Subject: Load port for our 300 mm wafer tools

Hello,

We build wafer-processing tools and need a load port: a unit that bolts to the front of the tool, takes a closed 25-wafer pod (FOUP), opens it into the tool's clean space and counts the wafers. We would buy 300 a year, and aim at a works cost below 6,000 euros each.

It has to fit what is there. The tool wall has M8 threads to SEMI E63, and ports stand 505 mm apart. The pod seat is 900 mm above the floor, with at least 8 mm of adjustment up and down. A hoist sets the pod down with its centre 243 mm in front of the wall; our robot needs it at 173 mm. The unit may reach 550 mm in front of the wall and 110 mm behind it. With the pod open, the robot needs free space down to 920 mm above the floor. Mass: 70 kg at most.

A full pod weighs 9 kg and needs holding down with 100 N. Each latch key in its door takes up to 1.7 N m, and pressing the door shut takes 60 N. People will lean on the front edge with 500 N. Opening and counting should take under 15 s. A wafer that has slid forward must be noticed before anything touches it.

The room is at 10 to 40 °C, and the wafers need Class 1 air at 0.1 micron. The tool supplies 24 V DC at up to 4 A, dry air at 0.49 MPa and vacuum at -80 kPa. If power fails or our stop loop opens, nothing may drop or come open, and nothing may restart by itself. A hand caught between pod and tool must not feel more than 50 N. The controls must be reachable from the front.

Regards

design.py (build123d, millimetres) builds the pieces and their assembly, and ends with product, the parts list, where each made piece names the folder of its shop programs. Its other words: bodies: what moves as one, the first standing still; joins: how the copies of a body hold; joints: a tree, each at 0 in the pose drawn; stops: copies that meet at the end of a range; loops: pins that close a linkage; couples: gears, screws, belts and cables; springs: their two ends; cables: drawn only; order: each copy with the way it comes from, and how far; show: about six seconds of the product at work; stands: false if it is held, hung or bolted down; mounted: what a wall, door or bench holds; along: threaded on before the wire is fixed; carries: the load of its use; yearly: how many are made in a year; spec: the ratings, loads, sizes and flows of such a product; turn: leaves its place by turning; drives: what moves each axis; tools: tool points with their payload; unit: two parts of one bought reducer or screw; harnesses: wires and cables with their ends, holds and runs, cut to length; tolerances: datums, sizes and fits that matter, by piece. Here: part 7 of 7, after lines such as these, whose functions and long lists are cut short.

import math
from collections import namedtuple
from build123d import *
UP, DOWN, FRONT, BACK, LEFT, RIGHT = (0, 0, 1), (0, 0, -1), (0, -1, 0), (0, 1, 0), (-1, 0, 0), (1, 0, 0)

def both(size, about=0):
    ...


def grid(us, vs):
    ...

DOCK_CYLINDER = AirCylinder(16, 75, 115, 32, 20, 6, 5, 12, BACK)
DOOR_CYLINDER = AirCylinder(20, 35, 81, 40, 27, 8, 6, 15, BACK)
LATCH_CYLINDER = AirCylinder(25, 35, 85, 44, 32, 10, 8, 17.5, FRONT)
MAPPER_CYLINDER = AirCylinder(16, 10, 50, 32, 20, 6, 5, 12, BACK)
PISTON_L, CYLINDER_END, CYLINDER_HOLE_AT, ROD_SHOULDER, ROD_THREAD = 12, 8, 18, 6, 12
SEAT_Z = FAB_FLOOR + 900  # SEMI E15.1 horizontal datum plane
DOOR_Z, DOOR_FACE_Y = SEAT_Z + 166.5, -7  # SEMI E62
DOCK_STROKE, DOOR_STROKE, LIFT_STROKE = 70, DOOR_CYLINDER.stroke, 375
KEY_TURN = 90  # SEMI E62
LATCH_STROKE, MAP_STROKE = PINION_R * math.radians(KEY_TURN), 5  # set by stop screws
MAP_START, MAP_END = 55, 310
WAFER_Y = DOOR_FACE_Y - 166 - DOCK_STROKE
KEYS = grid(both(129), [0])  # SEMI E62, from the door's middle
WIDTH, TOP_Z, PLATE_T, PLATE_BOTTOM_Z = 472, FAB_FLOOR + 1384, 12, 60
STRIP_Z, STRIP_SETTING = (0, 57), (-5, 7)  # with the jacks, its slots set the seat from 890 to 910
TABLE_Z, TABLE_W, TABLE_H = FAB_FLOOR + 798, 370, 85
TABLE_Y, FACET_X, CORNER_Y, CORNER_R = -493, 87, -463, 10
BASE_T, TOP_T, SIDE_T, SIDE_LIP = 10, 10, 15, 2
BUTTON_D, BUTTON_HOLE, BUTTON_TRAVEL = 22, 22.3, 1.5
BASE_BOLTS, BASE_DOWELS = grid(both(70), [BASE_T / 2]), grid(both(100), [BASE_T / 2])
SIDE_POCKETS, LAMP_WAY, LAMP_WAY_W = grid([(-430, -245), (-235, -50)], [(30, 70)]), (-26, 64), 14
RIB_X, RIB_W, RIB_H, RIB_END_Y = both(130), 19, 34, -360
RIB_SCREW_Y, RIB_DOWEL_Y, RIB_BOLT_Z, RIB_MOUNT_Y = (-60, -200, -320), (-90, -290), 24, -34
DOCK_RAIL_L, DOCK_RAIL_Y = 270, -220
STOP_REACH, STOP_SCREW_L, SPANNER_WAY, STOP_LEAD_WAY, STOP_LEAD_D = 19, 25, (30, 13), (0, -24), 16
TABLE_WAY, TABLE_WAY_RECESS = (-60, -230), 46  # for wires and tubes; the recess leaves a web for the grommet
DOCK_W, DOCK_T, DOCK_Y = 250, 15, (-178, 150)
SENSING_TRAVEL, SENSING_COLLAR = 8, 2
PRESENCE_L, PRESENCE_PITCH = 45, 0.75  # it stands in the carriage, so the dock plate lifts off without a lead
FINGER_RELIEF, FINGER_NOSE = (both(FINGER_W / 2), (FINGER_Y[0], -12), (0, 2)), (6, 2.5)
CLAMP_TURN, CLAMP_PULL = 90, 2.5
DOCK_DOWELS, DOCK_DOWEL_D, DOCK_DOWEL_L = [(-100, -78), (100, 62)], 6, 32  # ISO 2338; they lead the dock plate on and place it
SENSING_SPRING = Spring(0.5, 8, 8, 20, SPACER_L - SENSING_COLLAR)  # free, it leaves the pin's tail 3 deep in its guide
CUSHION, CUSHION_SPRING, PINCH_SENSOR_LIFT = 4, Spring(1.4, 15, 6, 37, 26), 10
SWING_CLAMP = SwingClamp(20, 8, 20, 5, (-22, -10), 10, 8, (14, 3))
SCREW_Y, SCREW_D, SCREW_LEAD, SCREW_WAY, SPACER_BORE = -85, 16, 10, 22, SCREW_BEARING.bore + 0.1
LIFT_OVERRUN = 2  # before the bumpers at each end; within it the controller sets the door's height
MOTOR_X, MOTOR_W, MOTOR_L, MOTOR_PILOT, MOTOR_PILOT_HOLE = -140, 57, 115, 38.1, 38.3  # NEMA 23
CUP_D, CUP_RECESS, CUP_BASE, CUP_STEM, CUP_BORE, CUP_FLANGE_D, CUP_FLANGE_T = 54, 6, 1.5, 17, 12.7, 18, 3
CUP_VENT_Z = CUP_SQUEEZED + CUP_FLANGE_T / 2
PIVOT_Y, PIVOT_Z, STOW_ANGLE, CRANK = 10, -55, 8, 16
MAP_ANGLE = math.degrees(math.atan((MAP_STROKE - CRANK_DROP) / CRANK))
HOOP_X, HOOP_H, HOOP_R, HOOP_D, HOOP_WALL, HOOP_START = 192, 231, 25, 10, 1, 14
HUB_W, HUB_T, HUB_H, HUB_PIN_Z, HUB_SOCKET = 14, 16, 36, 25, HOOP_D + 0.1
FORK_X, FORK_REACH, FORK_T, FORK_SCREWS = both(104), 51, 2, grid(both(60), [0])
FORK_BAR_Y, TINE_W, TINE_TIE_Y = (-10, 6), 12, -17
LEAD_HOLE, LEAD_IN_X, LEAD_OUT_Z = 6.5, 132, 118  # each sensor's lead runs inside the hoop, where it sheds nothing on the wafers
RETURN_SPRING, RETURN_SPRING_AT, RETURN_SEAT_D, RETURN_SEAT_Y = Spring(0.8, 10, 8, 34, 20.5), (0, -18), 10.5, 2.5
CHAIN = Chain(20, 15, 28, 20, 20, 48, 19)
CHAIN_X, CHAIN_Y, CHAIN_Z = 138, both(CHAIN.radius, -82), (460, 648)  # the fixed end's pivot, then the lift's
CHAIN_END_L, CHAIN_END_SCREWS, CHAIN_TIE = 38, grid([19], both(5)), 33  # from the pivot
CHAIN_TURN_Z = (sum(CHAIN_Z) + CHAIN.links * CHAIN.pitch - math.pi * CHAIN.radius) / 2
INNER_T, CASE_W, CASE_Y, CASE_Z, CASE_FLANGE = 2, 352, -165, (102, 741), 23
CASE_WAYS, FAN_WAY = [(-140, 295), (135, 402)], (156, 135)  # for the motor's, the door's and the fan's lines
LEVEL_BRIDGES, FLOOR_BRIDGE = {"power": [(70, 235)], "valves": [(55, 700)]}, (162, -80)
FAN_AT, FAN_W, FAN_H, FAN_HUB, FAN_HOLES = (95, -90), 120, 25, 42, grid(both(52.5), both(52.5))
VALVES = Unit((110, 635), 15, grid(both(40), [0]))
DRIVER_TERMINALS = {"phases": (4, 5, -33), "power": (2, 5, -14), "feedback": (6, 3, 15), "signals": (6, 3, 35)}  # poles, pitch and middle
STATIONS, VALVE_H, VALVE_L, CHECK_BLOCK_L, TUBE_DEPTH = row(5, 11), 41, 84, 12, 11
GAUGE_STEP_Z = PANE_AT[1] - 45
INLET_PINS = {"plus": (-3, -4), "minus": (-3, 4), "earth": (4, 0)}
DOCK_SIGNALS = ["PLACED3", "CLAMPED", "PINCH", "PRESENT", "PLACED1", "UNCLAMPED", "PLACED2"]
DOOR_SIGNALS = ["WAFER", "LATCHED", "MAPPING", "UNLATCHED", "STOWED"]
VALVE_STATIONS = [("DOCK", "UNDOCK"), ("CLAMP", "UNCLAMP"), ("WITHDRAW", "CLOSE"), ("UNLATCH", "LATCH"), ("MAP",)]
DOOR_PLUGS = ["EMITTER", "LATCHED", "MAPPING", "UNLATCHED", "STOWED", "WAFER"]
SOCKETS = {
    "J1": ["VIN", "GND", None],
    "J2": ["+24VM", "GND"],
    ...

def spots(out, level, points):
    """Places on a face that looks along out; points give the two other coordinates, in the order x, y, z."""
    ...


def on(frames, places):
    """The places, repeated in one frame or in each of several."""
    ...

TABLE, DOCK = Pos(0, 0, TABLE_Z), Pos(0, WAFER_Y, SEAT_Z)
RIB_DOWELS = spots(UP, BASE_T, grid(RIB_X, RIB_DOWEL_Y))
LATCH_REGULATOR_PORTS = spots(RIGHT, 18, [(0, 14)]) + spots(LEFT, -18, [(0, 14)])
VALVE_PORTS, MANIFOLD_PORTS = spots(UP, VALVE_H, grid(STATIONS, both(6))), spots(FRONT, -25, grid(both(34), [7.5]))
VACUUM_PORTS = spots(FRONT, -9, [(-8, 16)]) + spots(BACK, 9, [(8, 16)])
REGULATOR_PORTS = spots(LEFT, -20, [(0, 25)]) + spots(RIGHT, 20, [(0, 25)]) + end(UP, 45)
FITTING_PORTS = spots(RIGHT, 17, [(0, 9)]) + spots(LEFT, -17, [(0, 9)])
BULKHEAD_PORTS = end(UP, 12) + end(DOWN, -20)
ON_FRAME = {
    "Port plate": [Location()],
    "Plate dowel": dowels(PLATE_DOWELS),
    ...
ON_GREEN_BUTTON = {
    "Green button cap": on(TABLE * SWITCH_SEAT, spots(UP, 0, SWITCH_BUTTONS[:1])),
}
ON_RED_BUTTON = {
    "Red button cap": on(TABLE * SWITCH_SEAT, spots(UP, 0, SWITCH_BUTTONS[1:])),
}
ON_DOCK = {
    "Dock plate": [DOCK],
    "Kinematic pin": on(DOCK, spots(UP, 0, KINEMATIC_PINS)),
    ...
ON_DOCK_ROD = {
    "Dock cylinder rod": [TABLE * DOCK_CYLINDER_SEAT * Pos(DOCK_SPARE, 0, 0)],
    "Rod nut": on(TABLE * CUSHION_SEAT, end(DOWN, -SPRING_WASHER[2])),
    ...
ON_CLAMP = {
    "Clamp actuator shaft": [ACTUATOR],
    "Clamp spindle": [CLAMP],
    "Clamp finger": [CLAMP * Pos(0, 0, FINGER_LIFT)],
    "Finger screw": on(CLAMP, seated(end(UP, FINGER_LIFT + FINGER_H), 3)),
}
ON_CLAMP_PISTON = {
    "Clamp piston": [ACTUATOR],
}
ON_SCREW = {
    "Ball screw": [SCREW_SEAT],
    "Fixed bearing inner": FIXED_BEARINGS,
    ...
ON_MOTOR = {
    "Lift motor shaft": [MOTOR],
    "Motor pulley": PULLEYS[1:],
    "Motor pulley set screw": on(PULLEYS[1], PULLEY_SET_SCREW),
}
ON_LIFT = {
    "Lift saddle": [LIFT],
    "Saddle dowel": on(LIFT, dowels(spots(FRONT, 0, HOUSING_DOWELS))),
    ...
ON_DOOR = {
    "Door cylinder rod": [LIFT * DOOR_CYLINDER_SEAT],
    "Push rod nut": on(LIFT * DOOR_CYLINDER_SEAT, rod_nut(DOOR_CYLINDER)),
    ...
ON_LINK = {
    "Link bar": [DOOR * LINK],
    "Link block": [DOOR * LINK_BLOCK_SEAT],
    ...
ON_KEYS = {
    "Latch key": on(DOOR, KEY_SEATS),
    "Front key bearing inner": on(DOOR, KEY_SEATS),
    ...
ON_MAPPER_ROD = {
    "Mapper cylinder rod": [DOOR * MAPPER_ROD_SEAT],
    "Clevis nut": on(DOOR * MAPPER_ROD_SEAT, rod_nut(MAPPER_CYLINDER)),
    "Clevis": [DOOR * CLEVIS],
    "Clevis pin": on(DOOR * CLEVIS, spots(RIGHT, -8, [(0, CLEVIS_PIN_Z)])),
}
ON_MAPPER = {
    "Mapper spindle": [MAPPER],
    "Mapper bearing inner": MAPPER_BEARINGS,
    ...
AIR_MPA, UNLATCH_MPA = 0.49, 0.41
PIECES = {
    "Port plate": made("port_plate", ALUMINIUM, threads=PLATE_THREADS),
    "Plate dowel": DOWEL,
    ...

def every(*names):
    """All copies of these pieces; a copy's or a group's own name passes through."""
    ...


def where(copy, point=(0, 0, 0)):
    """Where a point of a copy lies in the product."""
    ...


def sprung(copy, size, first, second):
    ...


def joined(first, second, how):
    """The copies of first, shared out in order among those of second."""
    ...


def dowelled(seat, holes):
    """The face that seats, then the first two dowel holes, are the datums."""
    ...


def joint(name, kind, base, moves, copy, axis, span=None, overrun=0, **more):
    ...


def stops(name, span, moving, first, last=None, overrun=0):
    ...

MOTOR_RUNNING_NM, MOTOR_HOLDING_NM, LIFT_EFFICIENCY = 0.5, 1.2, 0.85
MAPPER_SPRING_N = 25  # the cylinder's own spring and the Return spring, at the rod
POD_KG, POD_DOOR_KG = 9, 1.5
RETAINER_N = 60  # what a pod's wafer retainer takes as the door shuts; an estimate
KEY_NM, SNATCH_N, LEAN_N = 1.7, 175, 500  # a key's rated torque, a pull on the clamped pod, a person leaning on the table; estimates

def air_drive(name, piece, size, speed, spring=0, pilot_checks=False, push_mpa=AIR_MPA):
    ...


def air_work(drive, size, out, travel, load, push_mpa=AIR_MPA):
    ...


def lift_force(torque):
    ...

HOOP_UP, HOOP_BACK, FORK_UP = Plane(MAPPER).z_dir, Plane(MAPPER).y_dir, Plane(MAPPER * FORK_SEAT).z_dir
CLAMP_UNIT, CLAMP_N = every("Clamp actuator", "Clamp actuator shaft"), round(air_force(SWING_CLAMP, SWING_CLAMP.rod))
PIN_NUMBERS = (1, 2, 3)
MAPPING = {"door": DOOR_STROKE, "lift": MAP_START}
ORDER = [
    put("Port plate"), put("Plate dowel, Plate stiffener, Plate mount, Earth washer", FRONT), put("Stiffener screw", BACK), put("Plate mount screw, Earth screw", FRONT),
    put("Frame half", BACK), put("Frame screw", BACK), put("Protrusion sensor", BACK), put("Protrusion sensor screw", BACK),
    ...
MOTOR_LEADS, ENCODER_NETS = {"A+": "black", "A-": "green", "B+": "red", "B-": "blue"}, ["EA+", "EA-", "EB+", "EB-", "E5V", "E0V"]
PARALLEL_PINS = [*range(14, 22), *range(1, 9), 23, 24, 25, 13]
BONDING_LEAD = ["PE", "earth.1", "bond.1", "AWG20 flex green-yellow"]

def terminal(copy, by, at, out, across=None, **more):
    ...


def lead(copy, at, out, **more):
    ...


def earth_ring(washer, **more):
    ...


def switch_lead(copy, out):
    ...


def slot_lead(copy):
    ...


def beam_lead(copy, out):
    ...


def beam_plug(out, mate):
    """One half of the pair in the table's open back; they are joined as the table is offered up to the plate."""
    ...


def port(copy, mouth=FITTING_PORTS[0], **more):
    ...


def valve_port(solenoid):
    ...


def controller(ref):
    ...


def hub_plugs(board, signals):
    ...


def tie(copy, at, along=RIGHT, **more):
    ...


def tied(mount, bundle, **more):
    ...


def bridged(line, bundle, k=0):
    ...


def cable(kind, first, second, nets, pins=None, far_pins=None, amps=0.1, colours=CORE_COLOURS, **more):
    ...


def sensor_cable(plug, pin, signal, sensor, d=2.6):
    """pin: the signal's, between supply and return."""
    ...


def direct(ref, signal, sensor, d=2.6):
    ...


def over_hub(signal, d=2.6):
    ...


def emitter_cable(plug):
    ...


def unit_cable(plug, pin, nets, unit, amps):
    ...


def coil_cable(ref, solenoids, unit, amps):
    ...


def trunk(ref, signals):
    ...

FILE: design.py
def suction(fitting, pin):
    # The 0.8 bar are a vacuum: the room's air presses toward the valve
    return {"of": "air", "bar": 0.8, "in": where(pin, (CUP_FLANGE_D / 2 - 1, 0, CUP_VENT_Z)), "out": where(fitting, (FITTING_PORTS[0] * Pos(0, 0, -1)).position), "bore": 1}


def air_feeds(name, size, axis):
    """From each throttle to its side of the piston, at half stroke."""
    chambers = (CYLINDER_END + 1 - size.length, CYLINDER_END + PISTON_L + size.stroke - 1 - size.length)
    return [{"of": "air", "bar": 10 * AIR_MPA, "in": where(throttle, (FITTING_PORTS[0] * Pos(0, 0, -1)).position), "open": {axis: size.stroke / 2}, "bore": 1,
             "out": where(f"{name} cylinder-1", (x, 0, size.height / 2 + (size.bore + size.rod) / 4))} for throttle, x in zip(every(f"{name} throttle"), chambers)]


def tube(first, second, d=4):
    return {"kind": f"PU hose {d}x{round(4 * d / 3) / 2:g}", "d": d, "from": first, "to": second}


def mapper_lead(side, plug, cores, holds, onward):
    """From a mapping sensor into the hoop beside the fork, round the corner, out of the leg, past the pivot and through the cover's grommet; the plug goes on last."""
    corner, sensor = HOOP_R * (1 - math.sqrt(0.5)), plug.lower()
    entry = [where("Mapper fork-1", (side * x, 0, z)) for x, z in ((LEAD_IN_X - 9, 5), (LEAD_IN_X, -0.5), (LEAD_IN_X + 9, -6))]
    inside = [(HOOP_X - HOOP_R, 0, HOOP_H), (HOOP_X - corner, 0, HOOP_H - corner), (HOOP_X, 0, HOOP_H - HOOP_R), (HOOP_X, -1, LEAD_OUT_Z + 9), (HOOP_X, 4.5, LEAD_OUT_Z), (HOOP_X, 9.5, LEAD_OUT_Z - 9)]
    return {
        "name": f"Mapper {sensor} lead", "after": "Door board screw-1",
        "ends": {sensor: beam_lead(f"Mapping sensor-{1 + (side > 0)}", (side, 0, 0)), plug: DOOR_HUB[plug] | {"fitted_in_place": True}},
        "holds": {
            "tine": tie("Mapper fork-1", (side * FORK_X[1], TINE_TIE_Y, FORK_T + 1.2), BACK), **holds,
            **{name: tie("Mapper hoop-1", (side * HOOP_X, HOOP_D / 2 + 1.2, z), UP) for name, z in (("leg", 90), ("heel", 54))},
            "hub": tie(f"Mapper hub-{1 + (side > 0)}", (0, HUB_T / 2 + 1.2, HOOP_START), UP),
        },
        "runs": [
            [sensor, 19, "tine"], ["tine", 235, *entry, *[where("Mapper hoop-1", (side * x, y, z)) for x, y, z in inside], "leg"],
            ["leg", 36, "heel", 41, "hub", 106, [side * 197, 20, 920], [side * 192, 17, 905], [side * 182, 17, 901.5], "side", *onward, plug],
        ],
        "cables": [cores],
    }


PANEL_HARNESS = {
    "name": "Panel", "after": "Drive housing screw-1",
    "ends": {
        **{ref: controller(ref) for ref in ("J1", "J11", "J12")},
        **{name: terminal("Power inlet-1", "solder", (*at, 14), UP) for name, at in INLET_PINS.items()},
        **{f"tab {k}": terminal("Power switch-1", "spade 4.8", (x, 0, -17.1), DOWN) for k, x in enumerate(both(3.5), 1)},
        "ring": earth_ring("Earth washer-1"),
        **{f"serial {k}": terminal(f"Serial socket-{k}", "solder", (0, 0, 10), UP, RIGHT, pitch=2.8) for k in PIN_NUMBERS},
        "parallel": terminal("Parallel socket-1", "solder", (0, 0, 10), UP, RIGHT, pitch=1.4),
        "fan": lead("Fan-1", (FAN_W / 2, -10, FAN_H - 3), RIGHT),
    },
    "holds": {
        **{name: bridged("panel", 12, k) for k, name in enumerate(("upper", "middle", "lower"))},
        "right": bridged("power", 5.5), "corner": bridged("earth", 5), "foot": bridged("earth", 3, 1),
        "floor": tie("Housing floor-1", (*FLOOR_BRIDGE, CASE_Z[0] - 1.5), BACK),
    },
    "runs": [
        ["J1", 110, "upper"], ["J11", 100, "upper"], ["J12", 97, "upper", 95, "middle", 95, "lower", 110, "right", 110, "corner", 148, [156, -180, 143], [157, -155, 133], [168, -116, 127], "fan"],
        ["lower", 112, "serial 1"], ["lower", 128, "serial 2"], ["lower", 149, "serial 3"], ["lower", 123, "parallel"],
        ["right", 80, "tab 1"], ["right", 100, "minus"], ["plus", 65, [112, -208, 205], "tab 2"],
        ["earth", 100, [142, -184, 222], "corner", 90, [162, -174, 150], "foot", 110, [159, -150, 88], "floor", 138, [140, -56, 92], [100, -34, 82], "ring"],
    ],
    "wires": [
        ["+24VIN", "plus.1", "tab 2.1", "AWG18 red", 3], ["VIN", "tab 1.1", "J1.1", "AWG18 red", 3],
        ["GND", "minus.1", "J1.2", "AWG18 black", 3], ["PE", "earth.1", "ring.1", "AWG18 green-yellow"],
    ],
    "cables": [
        *[cable("3x0.14 screened cable", "J11", f"serial {k}", SOCKETS["J11"][3 * k - 3:3 * k], range(3 * k - 2, 3 * k + 1), [2, 3, 5], 0.01) for k in PIN_NUMBERS],
        cable("20x0.14 cable", "J12", "parallel", SOCKETS["J12"], far_pins=PARALLEL_PINS, amps=0.05),
        unit_cable("J11", 10, SOCKETS["J11"][9:], "fan", 0.2),
    ],
}
DRIVE_HARNESS = {
    "name": "Drive", "after": "Drive housing screw-1",
    "ends": {
        **{ref: controller(ref) for ref in ("J2", "J9", "J10")},
        **{name: terminal("Motor driver-1", "ferrule", (47, y, 17), RIGHT, BACK, pitch=pitch) for name, (_, pitch, y) in DRIVER_TERMINALS.items()},
        **{name: lead("Lift motor-1", (x, 0, MOTOR_L), UP) for name, x in (("brake", -12), ("windings", 0), ("encoder", 12))},
        **{name: lead(f"Lift sensor-{k}", (-6.5, 0, 11), LEFT) for k, name in enumerate(("top", "bottom"), 1)},
    },
    "holds": {
        "upper": bridged("drive", 9), "lower": bridged("drive", 11, 1), "turn": tied("Housing mount-1", 11),
        "fork": {"at": [CASE_WAYS[0][0], CASE_Y + 25, CASE_WAYS[0][1]], "along": list(BACK)},
        **{f"plate {k}": tied(f"Plate mount-{k}", 3) for k in (5, 6, 7)},
    },
    "runs": [
        ["J2", 85, "upper", 110, "power"], ["J9", 105, "upper", 57, "signals"], {"via": ["lower", 55, "phases"], "cover": "twisted"}, ["lower", 105, "feedback"],
        ["J10", 125, "upper", 142, "lower", 54, "turn", 80, [-110, -179, 286], [-131, -168, 292], "fork", 150, [-140, -50, 305], "plate 5", 120, "plate 6", 120, "plate 7", 75, "top"],
        {"via": ["fork", 75, "windings"], "cover": "twisted"}, ["fork", 75, "encoder"], ["fork", 75, "brake"], ["fork", 150, [-150, -50, 285], "bottom"],
    ],
    "wires": [
        ["+24VM", "J2.1", "power.1", "AWG20 red", 2], ["GND", "J2.2", "power.2", "AWG20 black", 2],
        *[[net, f"phases.{k}", f"windings.{k}", f"AWG20 {colour}", 3] for k, (net, colour) in enumerate(MOTOR_LEADS.items(), 1)],
    ],
    "cables": [
        cable("6x0.14 cable", "J9", "signals", SOCKETS["J9"], amps=0.05),
        cable("6x0.14 screened cable", "feedback", "encoder", ENCODER_NETS),
        direct("J10", "TOP", "top"), direct("J10", "BOTTOM", "bottom"), coil_cable("J10", ["BRAKE"], "brake", 0.2),
    ],
}
VALVE_HARNESS = {
    "name": "Valves", "after": "Drive housing screw-1",
    "ends": {"J6": controller("J6"), **{name: lead("Valve manifold-1", (x, VALVE_L / 2, VALVES.foot + 8), BACK) for (name, *_), x in zip(VALVE_STATIONS, STATIONS)}},
    "holds": {"bridge": bridged("valves", 7)},
    "runs": [["J6", 64, "bridge"], *[["bridge", length, name] for (name, *_), length in zip(VALVE_STATIONS, range(55, 100, 10))]],
    "cables": [coil_cable("J6", station, station[0], 0.02) for station in VALVE_STATIONS],
}
GAUGE_HARNESS = {
    "name": "Gauges", "after": "Drive housing screw-1",
    "ends": {
        "J8": controller("J8"), "valve": lead("Vacuum valve-1", (-20, 9, 16), BACK),
        "pressure": lead("Pressure switch-1", (0, 15, 6), BACK), "vacuum": lead("Vacuum switch-1", (0, 15, 6), BACK),
    },
    "holds": {"bridge": bridged("gauges", 3)},
    "runs": [["J8", 52, "bridge", 135, [24, -184, GAUGE_STEP_Z], "valve"], ["J8", 90, "pressure"], ["J8", 115, "vacuum"]],
    "cables": [direct("J8", "AIR", "pressure"), direct("J8", "GRIPPED", "vacuum"), coil_cable("J8", ["VACUUM"], "valve", 0.04)],
}

SUPPLY_TUBES = {
    "name": "Supply tubes", "after": "Bracket screw-1",
    "ends": {
        "vacuum in": port("Bulkhead union-1", BULKHEAD_PORTS[1]), "air in": port("Bulkhead union-2", BULKHEAD_PORTS[1]),
        "filter": port("Regulator-1", REGULATOR_PORTS[0]), "regulated": port("Regulator-1", REGULATOR_PORTS[1]), "manifold": port("Valve manifold-1", MANIFOLD_PORTS[1]),
        "tapping": port("Regulator elbow-1"), "pressure": port("Gauge elbow-1"),
        "valve in": port("Vacuum valve-1", VACUUM_PORTS[0]), "valve out": port("Vacuum valve-1", VACUUM_PORTS[1]), "vacuum": port("Gauge tee-1"),
    },
    "holds": {"vacuum tie": tied("Housing mount-2", 6), "air tie": tied("Housing mount-3", 6), "lower": bridged("air", 6), "upper": bridged("air", 6, 1)},
    "runs": [
        ["air in", 120, "air tie", 84, "filter"], ["regulated", 143, [156, -184, 360], "lower", 70, "upper", 103, "manifold"], ["tapping", 142, [32, -212, GAUGE_STEP_Z], "pressure"],
        ["vacuum in", 130, "vacuum tie", 75, "valve in"], ["valve out", 105, [70, -206, GAUGE_STEP_Z], "vacuum"],
    ],
    "cables": [tube("air in", "filter", 6), tube("regulated", "manifold", 6), tube("tapping", "pressure"), tube("vacuum in", "valve in", 6), tube("valve out", "vacuum")],
}
TABLE_HARNESS = {
    "name": "Table", "after": "Dock cylinder screw-1",
    "ends": {
        "J3": controller("J3"), "J5": controller("J5") | {"fitted_in_place": True}, "valve A": valve_port("DOCK"), "valve B": valve_port("UNDOCK"),
        "push": port("Dock throttle-1"), "pull": port("Dock throttle-2"),
        "undocked": switch_lead("Dock switch-1", LEFT), "docked": lead("Stop switch-1", (0, 0, -STOP_SCREW_L), DOWN),
        **{name: terminal(f"Button body-{k}", "solder", (0, 0, -32), DOWN, BACK, pitch=5) for k, name in enumerate(("load", "unload"), 1)},
        "beam": beam_plug(LEFT, "Protrusion receiver.plug"), "lamps": {"board": "Lamp board-1", "ref": "J1", "after": "Lamp board screw-1"},
    },
    "holds": {
        "fork": {"at": [TABLE_WAY[0] - 6, TABLE_WAY[1], TABLE_Z - 15], "along": list(UP)}, "post": tied("Tube mount-2", 7, after="Tube mount screw-1"),
        **{f"base {k}": tied(f"Table mount-{k}", d) for k, d in ((1, 7), (2, 7), (5, 9.5), (6, 9.5), (7, 6.5), (8, 4.5), (9, 4.5), (10, 5.5))},
        **{f"plate {k}": tied(f"Plate mount-{k}", 5.5, after="@table") for k in (1, 2, 3, 4, 8)},
    },
    "runs": [
        ["J3", 100, "fork"], ["J5", 90, "fork"], ["valve A", 135, [76, -232, 670], "post", 110, [-40, -226, 700], "fork"], ["valve B", 120, [72, -226, 680], "post"],
        ["fork", 106, [-70, -220, 767], "base 1", 85, "base 2", 78, "base 10", 139, [-177, LAMP_WAY[0], TABLE_Z + LAMP_WAY[1]], [-212, -24, 814], "plate 1"],
        ["plate 1", 100, "plate 2", 100, "plate 3", 100, "plate 4", 70, "plate 8", 100, "lamps"],
        ["base 2", 70, "beam"], ["post", 105, [44, -212, 720], [38, -184, 738], "docked"],
        ["fork", 99, [-66, -240, 764], "base 5", 65, "base 6", 71, "base 7", 75, "base 8", 80, "base 9", 95, "load"], ["base 9", 120, "unload"],
        ["base 6", 95, "push"], ["base 6", 85, [-44, -390, 770], "pull"], ["base 7", 95, [-30, -464, 776], "undocked"],
    ],
    "cables": [
        cable("10x0.14 cable", "J3", "lamps", SOCKETS["J3"]), direct("J5", "PROTRUSION", "beam", 2),
        direct("J5", "UNDOCKED", "undocked"), direct("J5", "DOCKED", "docked"),
        *[unit_cable("J5", SOCKETS["J5"].index(net) + 1, [net, "GND"], net.lower(), 0.01) for net in ("LOAD", "UNLOAD")],
        tube("valve A", "push"), tube("valve B", "pull"),
    ],
}
DOCK_HARNESS = {
    "name": "Dock", "after": "Dock board screw-1",
    "ends": {
        "J4": controller("J4"), "valve A": valve_port("CLAMP"), "valve B": valve_port("UNCLAMP"),
        "hub": {"board": "Dock board-1", "ref": "J8"}, **hub_plugs("Dock board-1", DOCK_SIGNALS),
        "clamp": port("Clamp throttle-1"), "release": port("Clamp throttle-2"),
        "earth": earth_ring("Table earth washer-1", after="Dock block screw-1"), "bond": earth_ring("Dock earth washer-1"),
        "clamped": switch_lead("Clamp switch-1", LEFT), "unclamped": switch_lead("Clamp switch-2", LEFT),
        **{f"placed{k}": slot_lead(f"Pin sensor-{k}") for k in PIN_NUMBERS}, "pinch": slot_lead("Pinch sensor-1"), "present": lead("Presence sensor-1", (0, 0, PRESENCE_L), UP),
    },
    "holds": {
        "fork": {"at": [TABLE_WAY[0] + 7, TABLE_WAY[1], TABLE_Z - 15], "along": list(UP)}, "post": tied("Tube mount-1", 7, after="Tube mount screw-1"),
        **{f"base {k}": tied(f"Table mount-{k}", 9.5, after="Dock block screw-1") for k in (3, 4)},
        **{f"dock {k}": tied(f"Dock mount-{k}", d) for k, d in enumerate((9.5, 7, 3, 5.5, 3), 1)},
    },
    "runs": [
        ["J4", 90, "fork", 98, [-50, -222, 763], "base 3", 55, "base 4", 200, [25, -85, 778], "dock 1", 105, [78, -230, 768], "hub"],
        ["valve A", 148, [88, -244, 672], "post", 90, [-30, -238, 704], "fork"], ["valve B", 136, [84, -238, 682], "post"],
        ["dock 1", 100, [48, -224, 786], "release"], ["dock 1", 95, "dock 2", 57, "clamp"], ["earth", 95, [-56, -185, 758], "base 3"], ["dock 1", 65, "bond"],
        ["clamped", 85, [-24, -212, 778], "dock 2", 80, [52, -254, 775], "CLAMPED"], ["unclamped", 105, [-30, -208, 776], "dock 2", 90, [68, -250, 779], "UNCLAMPED"],
        ["placed1", 55, "dock 3", 85, "dock 4", 80, [66, -282, 768], "PLACED1"], ["pinch", 41, "dock 4", 65, [58, -278, 772], "PINCH"], ["present", 60, [-10, -280, 778], "dock 4", 65, [58, -272, 772], "PRESENT"],
        ["placed2", 75, [100, -262, 774], "PLACED2"], ["placed3", 37, "dock 5", 85, [62, -298, 775], "PLACED3"],
    ],
    "wires": [BONDING_LEAD],
    "cables": [trunk("J4", DOCK_SIGNALS), tube("valve A", "clamp"), tube("valve B", "release"), *[over_hub(signal) for signal in DOCK_SIGNALS]],
}
CHAIN_BEND = [[CHAIN_X, y, round(CHAIN_TURN_Z + rise)] for y, rise in ((CHAIN_Y[0], 0), (sum(CHAIN_Y) / 2, CHAIN.radius), (CHAIN_Y[1], 0))]
DOOR_HARNESS = {
    "name": "Door", "after": "Arm foot screw-1",
    "ends": {
        "J7": controller("J7"), "hub": {"board": "Door board-1", "ref": "J7"},
        "door A": valve_port("WITHDRAW"), "door B": valve_port("CLOSE"), "latch A": valve_port("UNLATCH"), "latch B": valve_port("LATCH"), "map A": valve_port("MAP"),
        "vacuum": port("Gauge tee-1", FITTING_PORTS[1], after="Drive housing screw-1"),
        "withdraw": port("Door throttle-1"), "close": port("Door throttle-2"), "unlatch": port("Latch throttle-1"), "latch": port("Latch throttle-2"), "map": port("Mapper throttle-1"),
        "full": port("Latch regulator-1", LATCH_REGULATOR_PORTS[0]), "reduced": port("Latch regulator-1", LATCH_REGULATOR_PORTS[1]),
        "lower cup": port("Vacuum tee-1", FITTING_PORTS[1]), "onward": port("Vacuum tee-1"), "upper cup": port("Vacuum elbow-1"),
        "shut": switch_lead("Door switch-1", LEFT), "open": switch_lead("Door switch-2", LEFT),
        "earth": earth_ring("Housing earth washer-1", after="Drive housing screw-1"), "bond": earth_ring("Door earth washer-1"),
    },
    "holds": {
        "fork": {"at": [126, CASE_Y - 30, 545], "along": [0.2, 0.5, -0.8]}, "bridge": bridged("door", 14),
        "anchor": tie("Fixed chain end-1", (CHAIN_TIE, 0, 0), LEFT), "carried": tie("Moving chain end-1", (CHAIN_TIE, 0, 0), LEFT),
        "rising": tied("Loop mount-1", 14), "lift": tied("Loop mount-2", 14),
        "edge": tied("Slide mount-1", 8.5), "slide": tied("Slide mount-2", 8.5), "corner": tied("Slide mount-3", 4.5),
        "tongue 1": tied("Tongue mount-1", 11.5, after="Tongue mount screw-1"), "tongue 2": tied("Tongue mount-2", 11.5),
        **{f"door {k}": tied(f"Door mount-{k}", d) for k, d in ((1, 11.5), (2, 11.5), (3, 11.5), (4, 8.5), (5, 8.5), (7, 8.5))},
    },
    "runs": [
        ["J7", 100, "fork", 85, "bridge", 130, [135, -180, 420], [135, -164, 401], "anchor"],
        {"via": ["anchor", CHAIN.links * CHAIN.pitch + 2 * CHAIN_TIE, *CHAIN_BEND, "carried"], "chain": True},
        ["carried", 100, [128, -52, 592], "rising", 63, "lift", 158, [76, -146, 692], "tongue 2"],
        ["tongue 2", 52, "tongue 1", 117, [23, -19, 692], [5, 4, 693], "door 1", 80, "door 2", 80, "door 3", 132, [-28, 46, 985], "hub"],
        *[[name, length, [126, -232, 610], "fork"] for name, length in (("door A", 115), ("door B", 140), ("latch A", 120), ("latch B", 135), ("map A", 110))],
        ["vacuum", 148, [92, -222, 565], "fork"], ["earth", 65, "bridge"], ["door 1", 43, "bond"],
        ["lift", 117, [110, -122, 672], "edge", 50, "slide"], ["slide", 90, "withdraw"], ["slide", 149, [-56, -143, 636], [-74, -116, 646], "close"],
        ["slide", 76, [-40, -138, 638], "corner", 58, [-46, -144, 696], "shut"], ["corner", 98, [-42, -140, 700], [-32, -122, 711], "open"],
        ["door 3", 149, [-22, 38, 962], "map"], ["door 3", 150, [18, 44, 962], [34, 36, 930], "lower cup"],
        ["door 3", 147, [6, 38, 952], [40, 42, 966], "door 4", 58, "door 5", 102, "door 7", 75, "upper cup"], ["onward", 121, [102, 32, 940], "door 4"], ["door 7", 42, "latch"],
        ["door 5", 130, [58, 34, 1124], "full"], ["reduced", 85, [-64, 39, 1130], "unlatch"],
    ],
    "wires": [BONDING_LEAD],
    "cables": [
        trunk("J7", DOOR_SIGNALS), direct("J7", "SHUT", "shut"), direct("J7", "OPEN", "open"), tube("door A", "withdraw"), tube("door B", "close"),
        tube("latch A", "full"), tube("reduced", "unlatch"), tube("latch B", "latch"), tube("map A", "map"), tube("vacuum", "lower cup"), tube("onward", "upper cup"),
    ],
}
DOOR_HUB, DOOR_SWITCHES = hub_plugs("Door board-1", DOOR_PLUGS), DOOR_SIGNALS[1:]
DOOR_SENSOR_HARNESS = {
    "name": "Door sensors", "after": "Door board screw-1",
    "ends": {
        **{signal: DOOR_HUB[signal] for signal in DOOR_SWITCHES},
        "latched": switch_lead("Latch switch-1", RIGHT), "unlatched": switch_lead("Latch switch-2", RIGHT),
        "stowed": switch_lead("Mapper switch-1", RIGHT), "mapping": switch_lead("Mapper switch-2", RIGHT),
    },
    "holds": {"post": tied("Door mount-6", 4.5)},
    "runs": [
        ["latched", 65, "post", 85, "LATCHED"], ["unlatched", 70, [-46, 44, 1075], "post", 85, "UNLATCHED"],
        ["stowed", 98, [-58, 48, 950], "STOWED"], ["mapping", 93, [-72, 50, 955], "MAPPING"],
    ],
    "cables": [over_hub(signal) for signal in DOOR_SWITCHES],
}
MAPPER_LEADS = [
    mapper_lead(-1, "EMITTER", emitter_cable("EMITTER"), {"side": tied("Door mount-8", 2.4), "post": tied("Door mount-11", 2.4)}, [96, [-104, 32, 903], "post", 58, [-86, 42, 968]]),
    mapper_lead(1, "WAFER", over_hub("WAFER", 2), {"side": tied("Door mount-9", 2.4), "post": tied("Door mount-12", 2.4), "middle": tied("Door mount-10", 2.4)},
                [88, [132, 32, 930], "post", 140, [80, 24, 987], "middle", 55]),
]
EMITTER_LEAD = {
    "name": "Protrusion emitter", "after": "Lamp board screw-1",
    "ends": {"plug": {"board": "Lamp board-1", "ref": "J2"}, "emitter": beam_lead("Protrusion sensor-1", RIGHT)},
    "runs": [["emitter", 51, [24, -14, 1226], "plug"]],
    "cables": [emitter_cable("plug")],
}
RECEIVER_LEAD = {
    "name": "Protrusion receiver", "after": "Protrusion sensor screw-1",
    "ends": {"plug": beam_plug(RIGHT, "Table.beam") | {"fitted_in_place": True}, "receiver": beam_lead("Protrusion sensor-2", RIGHT)},
    "runs": [["receiver", 115, [-22, -14, 796], [5, -28, 780], "plug"]],
    "cables": [sensor_cable("plug", 2, "PROTRUSION", "receiver", 2)],
}

product = {
    "name": "300 mm FOUP opener",
    "yearly": 300,
    "pieces": PIECES,
    "bodies": {
        "frame": every(*ON_FRAME), "dock": every(*ON_DOCK), "dock rod": every(*ON_DOCK_ROD), "clamp": every(*ON_CLAMP), "clamp piston": every(*ON_CLAMP_PISTON),
        "lift": every(*ON_LIFT), "screw": every(*ON_SCREW), "motor": every(*ON_MOTOR),
        "door": every(*ON_DOOR), "link": every(*ON_LINK), "mapper": every(*ON_MAPPER), "mapper rod": every(*ON_MAPPER_ROD),
        "left key": [f"{name}-1" for name in ON_KEYS], "right key": [f"{name}-2" for name in ON_KEYS],
        "green button": every(*ON_GREEN_BUTTON), "red button": every(*ON_RED_BUTTON),
        **{f"sensing pin {k}": [f"Sensing pin-{k}"] for k in PIN_NUMBERS},
    },
    "joins": [
        *joined("Cover cap", "Upper cover", "weld"), *joined("Window liner", "Upper cover", "weld"), *joined("Fork boss", "Mapper hoop", "weld"),  # TIG, ground flush
        *joined("Lamp panel", "Upper cover", "glue"), *joined("Gauge window", "Lower cover", "glue"), *joined("Warning label", "Table nose", "glue"),
        *joined("Green lens", "Upper cover", "glue"), *joined("Yellow lens", "Upper cover", "glue"), *joined("Red lens", "Upper cover", "glue"),
        *joined("Housing nut", "Drive housing", "press"), *joined("Controller standoff", "Drive housing", "press"),
        *joined("Housing mount nut", "Drive housing", "press"), *joined("Hatch nut", "Drive housing", "press"), *joined("Fan nut", "Housing floor", "press"),
        *joined("Silencer", "Valve manifold", "press"), *joined("Port plug", "Valve manifold", "press"),
        *joined("Wide grommet", "Drive housing", "snap"), *joined("Small grommet", "Drive housing", "snap"), *joined("Table grommet", "Table base", "snap"),
        *joined("Lead grommet", "Mapper hoop", "snap"), *joined("Power switch", "Connector panel", "snap"), *joined("Clamp bush", "Dock plate", "press"),
        *joined("Plate dowel", "Port plate", "press"), *joined("Rib dowel", "Table base", "press"),
        *joined("Saddle dowel", "Lift saddle", "press"), *joined("Arm dowel", "Door arm", "press"),
        *joined("Foot dowel", "Arm foot", "press"), *joined("Dock dowel", "Dock carriage", "press"), *joined("Key block dowel", "Key block", "press"),
        *joined("Suction cup", "Cup plate", "overmould"), *joined("Cover gasket", "Port door", "glue"),
        *joined("Top bearing inner", "Ball screw", "press"),  # the floating bearing: its outer ring slides in the Top support and hangs on its balls
        *joined("Front key bearing outer", "Key block", "press"), *joined("Rear key bearing outer", "Key block", "press"),
        *joined("Key pin", "Latch key", "press"), *joined("Link pin", "Link bar", "press"),
        *joined("Mapper bearing outer", "Pillow block", "press"),
        *joined("Mapper lever pin", "Mapper spindle", "press"), *joined("Stop lever pin", "Mapper spindle", "press"), *joined("Clevis pin", "Clevis", "press"),
        *joined("Hub pin", "Mapper hub", "press"),
    ],
    "joints": [
        joint("dock", "slide", "frame", "dock rod", "Dock plunger-1", BACK, DOCK_STROKE),  # the rod then runs on and closes the cushion, so that its whole force holds the pod docked
        joint("cushion", "slide", "dock rod", "dock", "Dock carriage-1", FRONT, CUSHION, after={"dock": DOCK_STROKE / 2}),
        joint("clamp", "turn-slide", "dock", "clamp", "Clamp spindle-1", DOWN, range={"turn": [0, CLAMP_TURN], "slide": [0, CLAMP_PULL]}),
        joint("clamp piston", "slide", "clamp", "clamp piston", "Clamp piston-1", DOWN, SWING_CLAMP.cam_stroke),
        joint("lift", "slide", "frame", "lift", "Lift saddle-1", DOWN, LIFT_STROKE, LIFT_OVERRUN, after={"door": DOOR_STROKE}),
        joint("screw", "hinge", "frame", "screw", "Ball screw-1", UP),
        joint("motor", "hinge", "frame", "motor", "Lift motor-1", UP),
        joint("door", "slide", "lift", "door", "Lift saddle-1", BACK, DOOR_STROKE),
        joint("latch", "slide", "door", "link", "Link block-1", RIGHT, LATCH_STROKE),
        joint("left key", "hinge", "door", "left key", "Latch key-1", BACK, KEY_TURN),
        joint("right key", "hinge", "door", "right key", "Latch key-2", BACK, KEY_TURN),
        joint("mapper rod", "slide", "door", "mapper rod", "Clevis-1", UP, MAP_STROKE, after=MAPPING),
        joint("mapper", "hinge", "door", "mapper", "Mapper spindle-1", RIGHT, STOW_ANGLE + MAP_ANGLE, after=MAPPING),
        *[joint(f"sensing pin {k}", "slide", "dock", f"sensing pin {k}", f"Sensing pin-{k}", DOWN, SENSING_TRAVEL) for k in PIN_NUMBERS],
        # Each button's own return spring keeps its cap up; nothing catches
        joint("green button", "slide", "frame", "green button", "Button body-1", DOWN, BUTTON_TRAVEL, holds_by=["Button body-1", "Green button cap-1"]),
        joint("red button", "slide", "frame", "red button", "Button body-2", DOWN, BUTTON_TRAVEL, holds_by=["Button body-2", "Red button cap-1"]),
    ],
    "stops": [
        *stops("dock", DOCK_STROKE, "Dock lug-1", "Stop screw-1", "Stop switch-1"),
        *stops("cushion", CUSHION, "Dock plunger-1", "Dock lug-1"),
        *stops("clamp.slide", CLAMP_PULL, "Clamp actuator shaft-1", "Clamp actuator-1"),
        *stops("clamp piston", SWING_CLAMP.cam_stroke, "Clamp piston-1", "Clamp actuator-1", "Clamp actuator shaft-1"),
        *stops("lift", LIFT_STROKE, "Lift saddle-1", "Upper bumper-1", "Lower bumper-1", LIFT_OVERRUN),
        *stops("door", DOOR_STROKE, "Door cylinder rod-1", "Door cylinder-1"),
        *stops("latch", LATCH_STROKE, "Link bar-1", "Latch stop bolt-1", "Latch stop bolt-2"),
        *stops("mapper rod", MAP_STROKE, "Stop lever-1", "Mapper bumper-1", "Mapper stop pad-1"),
        *stops("green button", BUTTON_TRAVEL, "Green button cap-1", "Button body-1"),
        *stops("red button", BUTTON_TRAVEL, "Red button cap-1", "Button body-2"),
        *[stop for k in PIN_NUMBERS for stop in stops(f"sensing pin {k}", SENSING_TRAVEL, f"Sensing pin-{k}", "Dock plate-1", "Dock carriage-1")],
    ],
    "loops": [
        {"type": "slot", "between": ["mapper", "mapper rod"], "at": where("Clevis pin-1"), "axis": list(RIGHT), "along": list(HOOP_BACK)},
    ],
    "couples": [
        {"follows": "screw", "drive": "lift", "ratio": 360 / SCREW_LEAD, "between": ["Ball screw-1", "Ball nut-1"], "unit": True},
        {"follows": "motor", "drive": "screw", "between": ["Motor pulley-1", "Screw pulley-1"], "belt": "Belt-1"},
        {"follows": "clamp piston", "drive": "clamp.turn", "ratio": SWING_CLAMP.cam_stroke / CLAMP_TURN, "between": ["Clamp piston-1", "Clamp actuator shaft-1"], "unit": True},
        *[{"follows": key, "drive": "latch", "ratio": KEY_TURN / LATCH_STROKE, "between": [f"Key pinion-{k}", f"Link rack-{k}"]} for k, key in enumerate(("left key", "right key"), 1)],
    ],
    "springs": [
        sprung("Cushion spring-1", CUSHION_SPRING, "dock rod", "dock"),
        sprung("Return spring-1", RETURN_SPRING, "mapper", "door"),
        *[sprung(f"Sensing spring-{k}", SENSING_SPRING, "dock", f"sensing pin {k}") for k in PIN_NUMBERS],
    ],
    "drives": [
        air_drive("dock", "Dock cylinder", DOCK_CYLINDER, 50, pilot_checks=True),
        # One piston makes both moves, one after the other: it turns the rod by a cam, then lands on the rod's collar and pulls.
        {"joint": "clamp.turn", "with": "clamp.slide", "by": CLAMP_UNIT, "rated": 0.3, "peak": 0.3, "speed": 180, "brake": False},
        {"joint": "clamp.slide", "with": "clamp.turn", "by": CLAMP_UNIT, "rated": CLAMP_N, "peak": CLAMP_N, "speed": 15, "brake": False},
        air_drive("latch", "Latch cylinder", LATCH_CYLINDER, 60, push_mpa=UNLATCH_MPA),
        air_drive("door", "Door cylinder", DOOR_CYLINDER, 35, pilot_checks=True),
        # The supply's 2 A give the rated force up to this speed; the lift lowers at 150
        {"joint": "lift", "by": ["Lift motor-1", "Lift motor shaft-1"], "rated": lift_force(MOTOR_RUNNING_NM), "peak": lift_force(MOTOR_HOLDING_NM), "speed": 100, "brake": True},
        air_drive("mapper rod", "Mapper cylinder", MAPPER_CYLINDER, 10, MAPPER_SPRING_N),
    ],
    "tools": [
        {"on": "Dock plate-1", "at": [0, WAFER_Y, SEAT_Z], "payload_kg": POD_KG},
        {"on": "Port door-1", "at": [0, DOOR_FACE_Y, DOOR_Z], "payload_kg": POD_DOOR_KG},
    ],
    # Supplies, all from the tool: 24 V DC, 3 A at the Power inlet; vacuum of -80 kPa at Bulkhead union-1; dry air at 0.49 MPa at Bulkhead union-2.
    # Panel: inlet, Power switch, 3.15 A fuse on the Controller board; earth to the Port plate; the Fan (0.2 A) and its tacho; the four sockets.
    #   The tool's stop loop holds two relays in series, each with one contact for the driver and one for brake and air valves (0.5 A fuse). They stay out
    #   until the tool sends a reset, at which the processor tests all four contacts. Sensors, lamps and fan have a 1.25 A fuse, the user socket one of 0.25 A.
    # Drive: board to the Motor driver (2 A); driver to the Lift motor's windings (3 A) and encoder; board to its brake (0.2 A) and both Lift sensors.
    # Valves: board to both solenoids of the dock, clamp, door and latch valves, and to the mapper's one. Gauges: board to both pressure switches and the Vacuum valve.
    # Table: board to both buttons, Dock switch, Stop switch, Protrusion sensor-2 (over a plug pair) and the Lamp board, which feeds Protrusion sensor-1; air to the Dock cylinder.
    # Dock: over a level loop to the Dock board (pin, presence and pinch sensors, Clamp switches); air to the Clamp actuator.
    # Door: through the Energy chain to the Door cylinder and its switches; up the Door arm to the Door board (latch and mapper switches, Mapping sensors),
    #   the latch cylinder (its head end through the Latch regulator), the mapper cylinder and the cups.
    # Bonding: a green-yellow lead in the dock's loop joins Dock carriage and Table base, one in the chain joins Door arm and Drive housing.
    "cables": [],
    "harnesses": [PANEL_HARNESS, DRIVE_HARNESS, VALVE_HARNESS, GAUGE_HARNESS, SUPPLY_TUBES, TABLE_HARNESS, DOCK_HARNESS, DOOR_HARNESS, DOOR_SENSOR_HARNESS, *MAPPER_LEADS, EMITTER_LEAD, RECEIVER_LEAD],
    "tolerances": {
        "Port plate": dowelled((0, -PLATE_T, TABLE_Z), on(TABLE, spots(FRONT, -PLATE_T, BASE_DOWELS))),
        "Table base": dowelled((RIB_X[0], DOCK_RAIL_Y, BASE_T), RIB_DOWELS + spots(BACK, -PLATE_T, BASE_DOWELS)),
        "Table rib": dowelled((0, DOCK_RAIL_Y, 0), spots(DOWN, 0, grid([0], RIB_DOWEL_Y))),
        "Dock carriage": dowelled((0, 0, 0), spots(UP, 0, DOCK_DOWELS)),
        "Dock plate": dowelled((0, 0, -DOCK_T), spots(DOWN, -DOCK_T, DOCK_DOWELS)),
    },
    "order": ORDER,
    "show": [
        {"move": {"green button": BUTTON_TRAVEL}, "seconds": 0.2},
        {"light": True, "seconds": 0.2},
        {"move": {"green button": 0, "clamp.turn": CLAMP_TURN}, "seconds": 0.5},
        {"move": {"clamp.slide": CLAMP_PULL}, "seconds": 0.2},
        {"move": {"dock": DOCK_STROKE}, "seconds": 1.4},
        {"move": {"latch": LATCH_STROKE}, "seconds": 0.5},
        {"move": {"door": DOOR_STROKE}, "seconds": 1},
        {"move": {"lift": MAP_START}, "seconds": 0.4},
        {"move": {"mapper rod": MAP_STROKE}, "seconds": 0.5},
        {"move": {"lift": MAP_END}, "seconds": 1.7, "steady": True},
        {"move": {"mapper rod": 0}, "seconds": 0.5},
        {"move": {"lift": LIFT_STROKE}, "seconds": 0.5},
    ],
    "carries": [{"on": every("Kinematic pin"), "newtons": 10 * POD_KG}],
    "stands": False,
    "mounted": ["Port plate-1", "Base strip-1"],
    "spec": {
        "size": [WIDTH, 553, TOP_Z - STRIP_Z[0]],
        "grams": 60000,
        "volts": 24, "watts": 72, "bar": 10 * AIR_MPA, "wafer": 300, "range_c": [10, 40],
        "work": [air_work("latch", LATCH_CYLINDER, "left key", KEY_TURN, len(KEYS) * 1000 * KEY_NM, UNLATCH_MPA), air_work("door", DOOR_CYLINDER, "door", DOOR_STROKE, RETAINER_N)],
        "loads": [
            {"joint": "left key", "newton_metres": KEY_NM},
            {"on": "Clamp finger-1", "newtons": SNATCH_N, "way": list(UP), "at": where("Clamp finger-1", (0, sum(FINGER_RELIEF[1]) / 2, FINGER_RELIEF[2][1]))},
            {"on": "Table top-1", "newtons": LEAN_N, "way": list(DOWN), "at": where("Table top-1", (0, CORNER_Y, 0))},
        ],
        "flows": [
            suction("Vacuum elbow-1", "Registration pin-1"), suction("Vacuum tee-1", "Registration pin-2"),
            *air_feeds("Dock", DOCK_CYLINDER, "dock"),  # the other cylinders are ported alike
        ],
        "mates": [
            ["Dock plate-1", "load port", [0, WAFER_Y, SEAT_Z], list(UP)],
            ["Port door-1", "port door", [0, DOOR_FACE_Y, DOOR_Z], list(FRONT)],
        ],
    },
}
